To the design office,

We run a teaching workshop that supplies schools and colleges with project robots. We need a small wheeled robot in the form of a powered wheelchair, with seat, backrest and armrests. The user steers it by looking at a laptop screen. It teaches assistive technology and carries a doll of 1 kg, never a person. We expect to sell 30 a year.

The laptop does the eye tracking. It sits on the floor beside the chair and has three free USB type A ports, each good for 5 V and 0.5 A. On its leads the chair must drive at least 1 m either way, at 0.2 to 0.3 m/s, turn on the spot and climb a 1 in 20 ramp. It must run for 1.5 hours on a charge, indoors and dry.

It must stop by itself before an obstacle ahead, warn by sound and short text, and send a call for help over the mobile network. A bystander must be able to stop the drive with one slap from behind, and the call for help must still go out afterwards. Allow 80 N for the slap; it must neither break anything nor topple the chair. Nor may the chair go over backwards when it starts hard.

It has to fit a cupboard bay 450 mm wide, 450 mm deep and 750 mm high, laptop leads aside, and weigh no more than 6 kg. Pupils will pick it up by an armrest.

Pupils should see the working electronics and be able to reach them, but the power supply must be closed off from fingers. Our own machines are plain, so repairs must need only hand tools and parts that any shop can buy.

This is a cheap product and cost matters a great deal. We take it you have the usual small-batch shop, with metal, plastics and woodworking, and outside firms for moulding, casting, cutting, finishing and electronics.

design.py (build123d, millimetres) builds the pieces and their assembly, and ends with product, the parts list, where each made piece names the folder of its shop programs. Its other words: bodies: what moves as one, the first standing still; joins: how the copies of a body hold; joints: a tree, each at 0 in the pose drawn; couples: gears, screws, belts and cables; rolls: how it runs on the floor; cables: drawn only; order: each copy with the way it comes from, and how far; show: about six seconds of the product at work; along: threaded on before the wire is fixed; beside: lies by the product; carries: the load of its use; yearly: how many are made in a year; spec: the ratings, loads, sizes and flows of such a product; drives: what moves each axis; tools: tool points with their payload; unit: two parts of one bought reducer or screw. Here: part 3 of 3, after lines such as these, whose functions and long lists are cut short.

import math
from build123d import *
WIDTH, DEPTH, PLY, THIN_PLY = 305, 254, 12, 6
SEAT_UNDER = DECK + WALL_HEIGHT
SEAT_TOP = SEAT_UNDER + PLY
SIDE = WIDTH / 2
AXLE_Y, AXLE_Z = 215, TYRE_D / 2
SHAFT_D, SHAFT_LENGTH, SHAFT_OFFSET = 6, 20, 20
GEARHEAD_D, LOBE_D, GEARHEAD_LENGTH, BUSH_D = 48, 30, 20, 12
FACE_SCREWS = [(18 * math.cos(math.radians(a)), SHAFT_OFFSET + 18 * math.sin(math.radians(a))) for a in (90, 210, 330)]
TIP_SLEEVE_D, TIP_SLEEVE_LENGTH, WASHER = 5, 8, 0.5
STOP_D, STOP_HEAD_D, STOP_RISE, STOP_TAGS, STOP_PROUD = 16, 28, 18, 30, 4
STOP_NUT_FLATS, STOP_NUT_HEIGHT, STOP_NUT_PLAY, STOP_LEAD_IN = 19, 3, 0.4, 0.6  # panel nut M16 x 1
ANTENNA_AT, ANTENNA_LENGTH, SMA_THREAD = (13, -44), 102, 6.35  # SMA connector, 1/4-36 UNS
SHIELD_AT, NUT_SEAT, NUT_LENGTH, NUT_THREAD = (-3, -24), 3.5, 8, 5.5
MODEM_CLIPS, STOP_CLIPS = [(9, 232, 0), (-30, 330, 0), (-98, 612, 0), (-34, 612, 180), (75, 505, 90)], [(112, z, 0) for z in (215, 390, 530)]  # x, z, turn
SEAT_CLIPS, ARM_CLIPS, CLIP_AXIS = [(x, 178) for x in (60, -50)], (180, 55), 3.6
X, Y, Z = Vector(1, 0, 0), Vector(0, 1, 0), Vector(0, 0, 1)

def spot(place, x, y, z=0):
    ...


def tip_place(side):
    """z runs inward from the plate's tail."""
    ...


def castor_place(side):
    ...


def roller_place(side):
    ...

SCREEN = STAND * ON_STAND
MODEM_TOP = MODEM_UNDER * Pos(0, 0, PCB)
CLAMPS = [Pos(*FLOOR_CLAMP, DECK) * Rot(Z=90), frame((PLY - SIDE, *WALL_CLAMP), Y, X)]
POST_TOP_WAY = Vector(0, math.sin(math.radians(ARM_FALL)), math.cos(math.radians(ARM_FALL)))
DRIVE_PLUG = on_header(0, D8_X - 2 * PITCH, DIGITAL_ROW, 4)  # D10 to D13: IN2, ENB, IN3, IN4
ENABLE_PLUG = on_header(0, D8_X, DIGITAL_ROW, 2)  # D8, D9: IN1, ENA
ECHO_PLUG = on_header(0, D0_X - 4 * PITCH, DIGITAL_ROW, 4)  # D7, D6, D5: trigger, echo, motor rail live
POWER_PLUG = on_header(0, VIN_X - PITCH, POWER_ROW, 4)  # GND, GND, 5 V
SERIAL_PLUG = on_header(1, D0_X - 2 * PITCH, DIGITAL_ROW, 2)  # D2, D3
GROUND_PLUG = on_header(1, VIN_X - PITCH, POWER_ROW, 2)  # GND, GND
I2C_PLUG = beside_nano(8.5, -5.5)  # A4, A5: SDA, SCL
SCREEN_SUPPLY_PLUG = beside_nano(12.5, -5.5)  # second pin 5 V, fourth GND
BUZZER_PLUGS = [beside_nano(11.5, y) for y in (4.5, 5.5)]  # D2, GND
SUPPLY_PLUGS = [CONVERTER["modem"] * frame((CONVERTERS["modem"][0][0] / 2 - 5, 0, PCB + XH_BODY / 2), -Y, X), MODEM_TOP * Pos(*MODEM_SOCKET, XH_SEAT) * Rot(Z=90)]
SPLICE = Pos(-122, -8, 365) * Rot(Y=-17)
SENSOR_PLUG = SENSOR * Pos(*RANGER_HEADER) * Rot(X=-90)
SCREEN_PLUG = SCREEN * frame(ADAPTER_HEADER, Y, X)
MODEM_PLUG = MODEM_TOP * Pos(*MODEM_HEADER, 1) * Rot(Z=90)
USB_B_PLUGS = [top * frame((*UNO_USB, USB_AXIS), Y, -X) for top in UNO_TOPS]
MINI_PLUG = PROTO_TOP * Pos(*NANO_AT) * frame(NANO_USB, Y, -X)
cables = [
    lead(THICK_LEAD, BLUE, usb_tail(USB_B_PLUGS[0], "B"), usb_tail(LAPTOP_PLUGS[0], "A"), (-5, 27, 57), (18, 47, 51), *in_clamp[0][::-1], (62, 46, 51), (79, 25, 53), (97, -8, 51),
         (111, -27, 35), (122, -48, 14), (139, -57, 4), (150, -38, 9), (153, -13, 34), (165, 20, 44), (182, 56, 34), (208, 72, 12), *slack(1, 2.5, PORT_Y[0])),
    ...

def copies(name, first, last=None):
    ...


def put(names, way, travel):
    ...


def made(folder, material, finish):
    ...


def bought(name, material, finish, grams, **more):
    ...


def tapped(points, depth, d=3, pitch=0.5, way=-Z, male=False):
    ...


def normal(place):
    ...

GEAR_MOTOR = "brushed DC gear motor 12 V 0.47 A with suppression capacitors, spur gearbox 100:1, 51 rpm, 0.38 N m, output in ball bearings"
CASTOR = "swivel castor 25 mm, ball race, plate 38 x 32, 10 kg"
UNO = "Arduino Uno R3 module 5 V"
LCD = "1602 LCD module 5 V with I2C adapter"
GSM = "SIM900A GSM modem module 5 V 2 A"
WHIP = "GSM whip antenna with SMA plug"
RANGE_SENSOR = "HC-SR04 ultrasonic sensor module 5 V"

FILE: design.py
L298N = "L298N dual H-bridge motor driver module, 2 A a channel, with heat sink and 5 V regulator"
STOP_BUTTON = "16 mm emergency stop button, latching, one break contact 5 A 30 V, push-on tags 2.8 x 0.5"
NANO = "Arduino Nano module 5 V"
UNO_PARTS = ("Controller board", "Analog header", "Power header", "Low digital header", "High digital header", "Microcontroller", "USB socket", "Barrel socket", "Controller LED")
HANDS = ((1, -1, "left"), (2, 1, "right"))
PLUGGED = [  # plug, what it sits in, its place
    ("Wide pin plug-1", "High digital header-1", DRIVE_PLUG), ("Wide pin plug-2", "Power header-1", POWER_PLUG), ("Wide pin plug-3", "Breadboard-1", SCREEN_SUPPLY_PLUG),
    ("Narrow pin plug-1", "High digital header-1", ENABLE_PLUG), ("Wide pin plug-5", "Low digital header-1", ECHO_PLUG),
    ("Narrow pin plug-2", "Low digital header-2", SERIAL_PLUG), ("Narrow pin plug-3", "Power header-2", GROUND_PLUG),
    ("Narrow pin plug-4", "Breadboard-1", BUZZER_PLUGS[0]), ("Narrow pin plug-5", "Breadboard-1", BUZZER_PLUGS[1]), ("Narrow pin plug-6", "Breadboard-1", I2C_PLUG),
    ("Wide socket plug-1", "Ultrasonic board-1", SENSOR_PLUG), ("Wide socket plug-2", "Serial adapter-1", SCREEN_PLUG),
    ("Wide socket plug-3", "Modem board-1", MODEM_PLUG), ("Modem plug-2", "Modem socket-2", SUPPLY_PLUGS[1]),
    ("Wide socket plug-4", "Wide pin plug-4", SPLICE), ("USB B plug-1", "USB socket-1", USB_B_PLUGS[0]), ("USB B plug-2", "USB socket-2", USB_B_PLUGS[1]),
    ("USB mini plug-1", "Alarm controller-1", MINI_PLUG),
]
DOWELLED = [  # the two pieces of each dowel
    *[(panel, f"Side wall-{k}") for panel in ("Floor-1", "Seat-1") for k in (1, 1, 2, 2)], ("Seat-1", "Left post-1"), ("Seat-1", "Right post-1"),
    *[(f"Side wall-{k}", "Rear wall-1") for k in (1, 2)], *[("Seat-1", "Backrest-1")] * 2,
]
CLIPPED = ["Seat-1"] * len(SEAT_CLIPS) + ["Backrest-1" if z > SEAT_UNDER else "Rear wall-1" for x, z, turn in MODEM_CLIPS + STOP_CLIPS] + ["Right armrest-1"] * len(ARM_CLIPS)


def controller_steps(k, way):
    parts = [f"{name}-{k}" for name in UNO_PARTS] + copies("Capacitor", 2 * k - 1, 2 * k)
    return [put(copies("Controller tray", k), way, 20), put(copies("Tray screw", 2 * k - 1, 2 * k), way, 20),
            put(parts, way, 20), put(copies("Controller screw", 4 * k - 3, 4 * k), way, 20)]


def from_inside(name, place):
    """A step for what is brought in through the open front."""
    return {"put": [name], "path": [list(normal(place) * 25), [0, -80, 0]]}


def plug_step(plug, socket, place):
    return from_inside(plug, place) if socket in ("Power header-1", "Breadboard-1") else put([plug], normal(place), 14)


def drive_steps(k, side):
    out = side * X
    motor = [put([f"{name}-{k}" for name in ("Gearhead", "Output shaft", "Motor can", "Armature")], out, 10),
             put(copies("Motor plate", k), out, 30), put(copies("Pan screw with thread lock", 3 * k - 2, 3 * k), out, 15),
             put(copies("Drive pin", k), Z, 15), put(copies("Motor fuse", k), Z, 10)]
    return [{"group": f"motor {k}", "steps": motor}, put([f"@motor {k}"], out, 90), put(copies("Short tapping screw", 4 * k - 3, 4 * k), out, 15)]


def wheel_steps(k, side):
    out = side * X
    return [{"group": f"wheel {k}", "steps": [put(copies("Wheel hub", k), out, 10), put(copies("Tyre", k), -out, 25)]},
            put([f"@wheel {k}"], out, 25), put(copies("Wheel screw with nylon patch", k), out, 15),
            {"group": f"roller {k}", "steps": [{"put": copies("Roller bolt", k)}, *[put(copies(name, k), out, 20) for name in ("Roller washer", "Roller sleeve", "Anti-tip roller")]]},
            put([f"@roller {k}"], -out, 12), put(copies("Roller nut", k), out, 10)]


def out_of_case(names, way, travel):
    """A step for what is brought into the open case, and then moved to its seat."""
    return {"put": names, "path": [list(way * travel), [0, 30, 0]]}


product = {
    "name": "2 gaze-steered model wheelchair robot",
    "yearly": 30,
    "pieces": {
        "Floor": made("floor", "plywood", "beech"),
        "Side wall": made("side_wall", "plywood", "beech"),
        "Seat": made("seat", "plywood", "beech"),
        "Rear wall": made("rear_wall", "plywood", "#3a2218 paint"),
        "Backrest": made("backrest", "plywood", "beech"),
        "Left upright": made("left_upright", "pine", "pine"),
        "Right upright": made("right_upright", "pine", "pine"),
        "Left post": made("left_post", "cherry", "cherry"),
        "Right post": made("right_post", "cherry", "cherry"),
        "Left armrest": made("left_armrest", "pine", "beech"),
        "Right armrest": made("right_armrest", "pine", "beech"),
        "Motor plate": made("motor_plate", "mild steel S235", "zinc steel"),
        "Wheel hub": made("wheel_hub", "PETG", "#d8262a plastic"),
        "Controller tray": made("controller_tray", "PETG", "white plastic"),
        "Display stand": made("display_stand", "PETG", "white plastic"),
        "Battery case": made("battery_case", "PETG", "white plastic"),
        "Battery lid": made("battery_lid", "PETG", "white plastic"),
        "Stop box": made("stop_box", "PETG", "#e8c21c plastic"),
        "Stop cover": made("stop_cover", "PETG", "#e8c21c plastic"),
        "Gearhead": bought(GEAR_MOTOR, "zinc", "#b9bcc0 paint", 70, threads=tapped(FACE_SCREWS, 7.5)),
        "Output shaft": bought(GEAR_MOTOR, "stainless steel 420", "steel", 22, threads=tapped([(0, 0, SHAFT_LENGTH)], 8)),
        "Motor can": bought(GEAR_MOTOR, "steel DC01", "zinc steel", 105),
        "Armature": bought(GEAR_MOTOR, "steel C45", "steel", 60),
        "Motor fuse": bought("resettable PTC fuse, radial, holds 0.5 A, trips by 1 A, 60 V", "copper", "#b89a4a plastic", 0.3),
        "Drive pin": bought("slotted spring pin ISO 8752 3 x 14", "spring steel", "blackened steel", 0.5),
        "Anti-tip roller": bought("nylon roller 20 x 7, bore 5.3", "PA6", "#e4e1d4 plastic", 2.4),
        "Roller sleeve": bought("plain brass spacer 5 x 3.2 x 8", "brass C360", "brass", 0.8),
        "Dowel": bought("beech dowel 4 x 20", "beech", "beech", 0.2),
        "Tyre": bought("robot tyre 100 x 14 for a 45 rim, foam cored", "rubber", "black rubber", 52),
        "Castor plate": bought(CASTOR, "steel DC01", "zinc steel", 16),
        "Castor fork": bought(CASTOR, "steel DC01", "zinc steel", 13),
        "Castor wheel": bought(CASTOR, "PA6", "#e4e1d4 plastic", 6),
        "Controller board": bought(UNO, "FR4", "#123f66 plastic", 12),
        **{name: bought(UNO, "PBT-GF30", "black plastic", 1) for name in UNO_PARTS[1:5]},
        "Microcontroller": bought(UNO, "PBT-GF30", "black plastic", 3),
        "USB socket": bought(UNO, "steel DC01", "nickel", 3),
        "Barrel socket": bought(UNO, "PBT-GF30", "black plastic", 2),
        "Capacitor": bought(UNO, "aluminium 1050-H14", "aluminium", 0.4),
        "Controller LED": bought(UNO, "PC", "#6fe03a plastic", 0.01),
        "Breadboard": bought("solderless breadboard 82 x 54, self-adhesive", "ABS", "white plastic", 38),
        "Alarm controller": bought(NANO, "FR4", "#1b2a4a plastic", 7),
        "Alarm LED": bought(NANO, "PC", "#ff2a2a plastic", 0.01),
        "Driver board": bought(L298N, "FR4", "#a8201c plastic", 7),
        "Motor bridge": bought(L298N, "copper", "black plastic", 6),
        "Heat sink": bought(L298N, "aluminium 6063-T6", "black paint", 11),
        "Motor terminal": bought(L298N, "PA6", "#2450b8 plastic", 1.3),
        "Supply terminal": bought(L298N, "PA6", "#2450b8 plastic", 1.9),
        "Driver capacitor": bought(L298N, "aluminium 1050-H14", "aluminium", 0.8),
        "Motor converter": bought("step-down converter module, 5 A, set to 14 V with a current limit of 2 A, sensed in the plus line", "FR4", "#123f66 plastic", 18),
        "Modem converter": bought("step-down converter module 5 V 3 A", "FR4", "#123f66 plastic", 11),
        "Sense resistor": bought("resistor 10 k 0.25 W, spliced into its lead under a shrink sleeve", "PVC", "black plastic", 0.3),
        "Pull-down resistors": bought("two resistors 10 k 0.25 W, spliced to their leads under one shrink sleeve", "PVC", "black plastic", 0.6),
        "Splice sleeve": bought("heat-shrink sleeve 6 x 20", "PVC", "#d8322c plastic", 0.2),
        "Battery": bought("Li-ion battery pack 4S 14.8 V 2.2 Ah with protection board and thermistor", "PVC", "#2456a8 plastic", 190),
        "Battery pad": bought("self-adhesive pad 30 x 30 x 8 of soft open-cell polyurethane foam, 5 kPa at 40%", "foam", "black rubber", 0.2),
        "Battery plug": bought("XT30 plug, female contacts, 15 A", "PA6", "#e2b520 plastic", 0.9),
        "Battery socket": bought("XT30 plug, male contacts, 15 A", "PA6", "#e2b520 plastic", 0.8),
        "Fuse holder": bought("panel fuse holder 5 x 20 with fuse T 4 A", "bakelite", "black plastic", 5, threads=tapped([(0, 0, 0)], 9, 12, 1, male=True)),
        "Holder nut": bought("nylon panel nut M12 x 1", "PA6", "black plastic", 0.3, threads=tapped([(0, 0, 0)], 3, 12, 1, Z)),
        "Main switch": {"bought": "SWITCH rocker"},
        "Stop switch": bought(STOP_BUTTON, "PA6", "black plastic", 9, threads=tapped([(0, 0, 0)], 10, STOP_D, 1, male=True)),
        "Stop button": bought(STOP_BUTTON, "PC", "#d8262a plastic", 5),
        "Stop crimp": bought("insulated crimp receptacle for a 2.8 x 0.5 tag and a 0.5 mm2 wire", "PA6", "#d8322c plastic", 0.5),
        "Stop nut": bought("nylon panel nut M16 x 1", "PA6", "black plastic", 0.4, threads=tapped([(0, 0, 0)], STOP_NUT_HEIGHT, STOP_D, 1, Z)),
        "Charge socket": {"bought": "JACK 5.5x2.1"},
        "Socket nut": {"bought": "ISO4035 M8x1"},
        "Ultrasonic board": bought(RANGE_SENSOR, "FR4", "#1c4f80 plastic", 5),
        "Transducer": bought(RANGE_SENSOR, "aluminium 1050-H14", "aluminium", 2),
        "Transducer mesh": bought(RANGE_SENSOR, "mild steel S235", "#26261f paint", 0.1),
        "Buzzer": bought("piezo buzzer 32 mm, 3 to 24 V 10 mA, with leads", "ABS", "#1d2025 plastic", 7),
        "Display board": bought(LCD, "FR4", "#1d4a32 plastic", 10),
        "Display bezel": bought(LCD, "steel DC01", "black paint", 12),
        "Display glass": bought(LCD, "glass", "#9db83a plastic", 6),
        "Serial adapter": bought(LCD, "FR4", "black plastic", 5),
        "Trimmer": bought(LCD, "PBT-GF30", "#1668c4 plastic", 0.5),
        "Adapter LED": bought(LCD, "PC", "#ff2a2a plastic", 0.01),
        "Modem board": bought(GSM, "FR4", "#14202c plastic", 10),
        "Modem shield": bought(GSM, "nickel silver", "nickel", 3.5),
        "Antenna socket": bought(GSM, "brass C360", "brass", 1.5, threads=tapped([(0, 0, NUT_SEAT + NUT_THREAD)], NUT_THREAD + 1, SMA_THREAD, 0.706, male=True)),
        "SIM card": bought("SIM card 2FF", "PVC", "white plastic", 0.4),
        "Antenna nut": bought(WHIP, "brass C360", "brass", 2, threads=tapped([(0, 0, 0)], NUT_THREAD, SMA_THREAD, 0.706, Z)),
        "Antenna": bought(WHIP, "TPU", "#1d2025 plastic", 7),
        "Wide pin plug": bought("jumper plug, 4 pins at 2.54", "PA6", "black plastic", 0.6),
        "Narrow pin plug": bought("jumper plug, 2 pins at 2.54", "PA6", "black plastic", 0.3),
        "Wide socket plug": bought("jumper plug, 4 sockets at 2.54", "PA6", "black plastic", 0.6),
        "Control plug": bought("jumper plug, 6 sockets at 2.54", "PA6", "black plastic", 0.9),
        "USB B plug": bought("USB type B plug of a lead", "PVC", "#3b6a9e plastic", 6),
        "USB mini plug": bought("USB mini-B plug of a lead", "PVC", "black plastic", 3),
        "Blue laptop plug": bought("USB type A plug of a blue lead", "PVC", "#3b6a9e plastic", 6),
        "Black laptop plug": bought("USB type A plug of a black lead", "PVC", "black plastic", 6),
        "Modem socket": bought("JST XH header, 2 pins", "PA6", "white plastic", 0.3),
        "Modem plug": bought("JST XH plug, 2 ways", "PA6", "white plastic", 0.2),
        "Grommet": bought("rubber grommet, bore 5, for an 8 hole in a 6 panel", "rubber", "black rubber", 0.5),
        "Lead clamp": bought("nylon P-clip for a 4 mm lead", "PA6", "#d8c4a0 plastic", 0.3),
        "Small lead clamp": bought("nylon P-clip for a 3.5 mm lead", "PA6", "#d8c4a0 plastic", 0.3),
        "Cable clip": bought("self-adhesive cable clip, 4 mm", "PA6", "black plastic", 0.6),

        "Spacer": bought("nylon spacer 6 x 3.2 x 3", "PA6", "white plastic", 0.1),
        "Nail": bought("wire nail 1.4 x 16, flat head", "mild steel S235", "blackened steel", 0.2),
        "Wheel screw with nylon patch": {"bought": "ISO10642 M3x10"},
        "Frame screw": {"bought": "WOOD 3x35"},
        "Panel screw": {"bought": "WOOD 3x16"},
        "Post screw": {"bought": "WOOD 5x50"},
        "Tray screw": {"bought": "WOOD 3x12"},
        "Short tapping screw": {"bought": "TAPPING 2.9x9.5"},
        "Long tapping screw": {"bought": "TAPPING 2.9x13"},
        "Controller screw": {"bought": "TAPPING 2.2x6.5"},
        "Pan screw with thread lock": {"bought": "ISO7045 M3x8"},
        "Converter screw": {"bought": "TAPPING 2.2x6.5"},
        "Lid screw": {"bought": "TAPPING 2.9x9.5"},
        "Case screw": {"bought": "TAPPING 2.9x13", "finish": "blackened steel"},
        "Stop box screw": {"bought": "TAPPING 2.9x16"},
        "Roller bolt": {"bought": "ISO7380 M3x16"},
        "Roller washer": {"bought": "ISO7089 M3"},
        "Roller nut": {"bought": "ISO10511 M3"},
    },
    "bodies": {
        "frame": ["Floor-1"],
        **{f"{hand} wheel": [f"{name}-{k}" for name in ("Output shaft", "Drive pin", "Wheel hub", "Tyre", "Wheel screw with nylon patch")] for k, s, hand in HANDS},
        **{f"{hand} rotor": copies("Armature", k) for k, s, hand in HANDS},
        **{f"{hand} fork": copies("Castor fork", k) for k, s, hand in HANDS},
        **{f"{hand} roller": copies("Castor wheel", k) for k, s, hand in HANDS},
        **{f"{hand} anti-tip roller": copies("Anti-tip roller", k) for k, s, hand in HANDS},
    },
    # "glue" is wood glue between wood, hot-melt on buzzers, sensor, stand, display and battery socket, and their own tape under breadboard, pad and clips
    # "press" on plugs, card and Nano is the grip of sprung contacts, which come apart by hand
    "joins": [
        *[[f"Side wall-{k}", panel, "glue"] for k in (1, 2) for panel in ("Floor-1", "Seat-1", "Rear wall-1")],
        ["Left post-1", "Seat-1", "glue"], ["Right post-1", "Seat-1", "glue"],
        *[[f"Dowel-{k}", piece, "glue"] for k, pair in enumerate(DOWELLED, 1) for piece in pair],
        *[[f"Tyre-{k}", f"Wheel hub-{k}", "press"] for k in (1, 2)],
        *[[f"Drive pin-{k}", f"Output shaft-{k}", "press"] for k in (1, 2)],
        *[[f"Motor fuse-{k}", f"Motor can-{k}", "solder"] for k in (1, 2)],
        *[[f"Buzzer-{k}", "Seat-1", "glue"] for k in (1, 2)],
        ["Antenna socket-1", "Modem board-1", "solder"],
        ["Breadboard-1", "Side wall-1", "glue"], ["Alarm controller-1", "Breadboard-1", "press"],
        ["Ultrasonic board-1", "Floor-1", "glue"], ["SIM card-1", "Modem board-1", "press"],
        ["Display stand-1", "Left armrest-1", "glue"], ["Display board-1", "Display stand-1", "glue"],
        ["Battery pad-1", "Battery case-1", "glue"], ["Main switch-1", "Battery case-1", "snap"], ["Battery socket-1", "Battery case-1", "glue"],
        *[[f"Cable clip-{k}", piece, "glue"] for k, piece in enumerate(CLIPPED, 1)], ["Grommet-1", "Rear wall-1", "snap"],
        ["Modem socket-1", "Modem converter-1", "solder"], ["Modem socket-2", "Modem board-1", "solder"],
        *[[f"Stop crimp-{k}", "Stop switch-1", "press"] for k in (1, 2)],
        ["Control plug-1", "Driver board-1", "press"], *[[f"{name} plug-1", f"{name} socket-1", "press"] for name in ("Modem", "Battery")],
        *[[plug, socket, "press"] for plug, socket, place in PLUGGED],
    ],
    "joints": [joint for k, s, hand in HANDS for joint in (
        {"name": f"{hand} wheel", "type": "hinge", "on": "frame", "moves": f"{hand} wheel", "at": [s * SIDE, AXLE_Y, AXLE_Z], "axis": [1, 0, 0]},
        {"name": f"{hand} rotor", "type": "hinge", "on": "frame", "moves": f"{hand} rotor", "at": [s * (SIDE - GEARHEAD_LENGTH), AXLE_Y, AXLE_Z + SHAFT_OFFSET], "axis": [1, 0, 0]},
        {"name": f"{hand} swivel", "type": "hinge", "on": "frame", "moves": f"{hand} fork", "at": list(spot(castor_place(s), 0, 0, -5)), "axis": [0, 0, 1]},
        {"name": f"{hand} castor wheel", "type": "hinge", "on": f"{hand} fork", "moves": f"{hand} roller", "at": list(roller_place(s).position), "axis": list(normal(roller_place(s)))},
        {"name": f"{hand} anti-tip roller", "type": "hinge", "on": "frame", "moves": f"{hand} anti-tip roller", "at": list(spot(tip_place(s), 0, 0, TIP_SLEEVE_LENGTH / 2)), "axis": [1, 0, 0]},
    )],
    "couples": [{"follows": f"{hand} rotor", "drive": f"{hand} wheel", "ratio": 100, "between": [f"Armature-{k}", f"Output shaft-{k}"], "unit": True} for k, s, hand in HANDS],
    "drives": [{"joint": f"{hand} wheel", "by": [f"Motor can-{k}", f"Armature-{k}"], "rated": 0.38, "peak": 1.1, "speed": 306, "brake": False} for k, s, hand in HANDS],
    "rolls": {"along": [0, -1, 0], "wheels": [["left wheel", "Tyre-1"], ["right wheel", "Tyre-2"], ["left castor wheel", "Castor wheel-1"], ["right castor wheel", "Castor wheel-2"]]},
    # The payload is a doll of 1 kg
    "tools": [{"on": "Seat-1", "at": [0, DEPTH / 2, SEAT_TOP], "payload_kg": 1}],
    "carries": [{"on": ["Seat-1"], "newtons": 10}],
    "beside": ["Blue laptop plug-1", "Blue laptop plug-2", "Black laptop plug-1"],
    "cables": cables,
    "order": [
        {"put": ["Floor-1"]},
        put(copies("Dowel", 1, 4), Z, 15), put(copies("Side wall", 1, 2), Z, 30), put(copies("Frame screw", 1, 6), -Z, 40),
        *[put([f"Castor plate-{k}", f"Castor fork-{k}", f"Castor wheel-{k}"], -Z, 20) for k in (1, 2)], put(copies("Short tapping screw", 9, 16), -Z, 15),
        *drive_steps(1, -1), *drive_steps(2, 1),
        put(copies("Spacer", 1, 4), Z, 10), put(["Driver board-1", "Motor bridge-1", "Heat sink-1", "Supply terminal-1", *copies("Motor terminal", 1, 2), *copies("Driver capacitor", 1, 2)], Z, 40),
        put(copies("Long tapping screw", 1, 4), Z, 20), put(["Control plug-1"], Z, 30),
        *controller_steps(1, Z),
        put(["Breadboard-1"], X, 15), put(["Alarm controller-1", "Alarm LED-1"], X, 15),
        {"group": "seat", "steps": [{"put": ["Seat-1"]}, put(copies("Dowel", 9, 10), Z, 15), put(["Left post-1", "Right post-1"], Z, 20), put(copies("Post screw", 1, 2), -Z, 55),
                                    put(copies("Dowel", 5, 8), -Z, 15), put(copies("Cable clip", 1, 2), -Z, 10)]},
        put(["@seat"], Z, 30), put(copies("Frame screw", 7, 12), Z, 40),
        put(copies("Dowel", 11, 14), Y, 20), put(["Rear wall-1"], Y, 20), put(["Backrest-1"], Y, 20), put(copies("Panel screw", 1, 12), Y, 20),
        put(["Left upright-1", "Right upright-1"], Y, 20), put(copies("Frame screw", 15, 16), Y, 40), put(copies("Nail", 1, 4), -Y, 20),
        put(["Left armrest-1", "Right armrest-1"], Z, 20), put(copies("Frame screw", 13, 14), POST_TOP_WAY, 40), put(copies("Frame screw", 17, 18), Y, 40),
        *wheel_steps(1, -1), *wheel_steps(2, 1),
        {"group": "supply", "steps": [{"put": ["Battery case-1"]}, put(["Fuse holder-1", "Main switch-1", "Charge socket-1"], Z, 30), out_of_case(["Holder nut-1", "Socket nut-1"], -Z, 24),
                                      put(["Motor converter-1", "Modem converter-1"], Y, 30), put(["Modem socket-1"], Y, 30), put(copies("Converter screw", 1, 4), Y, 30),
                                      out_of_case(["Modem plug-1"], -X, 8), put(["Battery socket-1", "Battery pad-1"], Y, 30)]},
        put(["Grommet-1"], Y, 15), put(["@supply"], Y, 20), put(copies("Case screw", 1, 4), -Y, 20),
        {"group": "stop", "steps": [{"put": ["Stop box-1"]}, put(["Stop nut-1"], -Z, 85), put(["Stop switch-1", "Stop button-1"], Z, 35), put(copies("Stop crimp", 1, 2), -Z, 60)]},
        put(["@stop"], Y, 20), put(["Stop box screw-1"], Y, 30), put(["Stop cover-1"], Y, 40), put(["Stop box screw-2"], Y, 30),
        put(copies("Cable clip", 3, 10), Y, 10), put(copies("Cable clip", 11, 12), POST_TOP_WAY, 10),
        put(["Ultrasonic board-1", *copies("Transducer", 1, 2), *copies("Transducer mesh", 1, 2)], -Y, 20),
        put(copies("Buzzer", 1, 2), -Y, 20), put(copies("Short tapping screw", 17, 18), -Y, 15),
        *controller_steps(2, X),
        put(["Display stand-1"], POST_TOP_WAY, 20),
        put(["Display board-1", "Display bezel-1", "Display glass-1", "Serial adapter-1", "Trimmer-1", "Adapter LED-1"], Plane(SCREEN).y_dir, 35),
        put(copies("Spacer", 5, 6), POST_TOP_WAY, 10), put(["Modem board-1", "Modem shield-1", "Antenna socket-1"], POST_TOP_WAY, 20), put(["Modem socket-2"], POST_TOP_WAY, 10),
        put(copies("Long tapping screw", 5, 6), POST_TOP_WAY, 18), put(["SIM card-1"], -Plane(MODEM_TOP).x_dir, 30), put(["Antenna nut-1", "Antenna-1"], POST_TOP_WAY, 15),
        put(["Wide pin plug-4"], -Y, 20), *[plug_step(plug, socket, place) for plug, socket, place in PLUGGED],
        put(["Blue laptop plug-1", "Blue laptop plug-2", "Black laptop plug-1"], Z, 10),
        *[from_inside(name, CLAMPS[0]) for name in ("Lead clamp-1", "Short tapping screw-19")],
        *[from_inside(name, CLAMPS[1]) for name in ("Small lead clamp-1", "Short tapping screw-20")],
        put(["Splice sleeve-1", "Splice sleeve-2", "Sense resistor-1", "Pull-down resistors-1"], -Y, 180),
        put(["Battery-1"], Y, 30), out_of_case(["Battery plug-1"], -X, 8), put(["Battery lid-1"], Y, 20), put(copies("Lid screw", 1, 4), Y, 15),
    ],
    "show": [
        {"move": {"left swivel": 90, "right swivel": 165}, "seconds": 1},
        {"move": {"roll": 400}, "seconds": 2},
        {"light": True, "seconds": 0.5},
        {"move": {"left swivel": 270, "right swivel": 345}, "seconds": 1},
        {"move": {"roll": 0}, "seconds": 2},
    ],
    "spec": {"grams": 4600, "volts": 14.8, "watts": 15, "run_hours": 1.5},
}
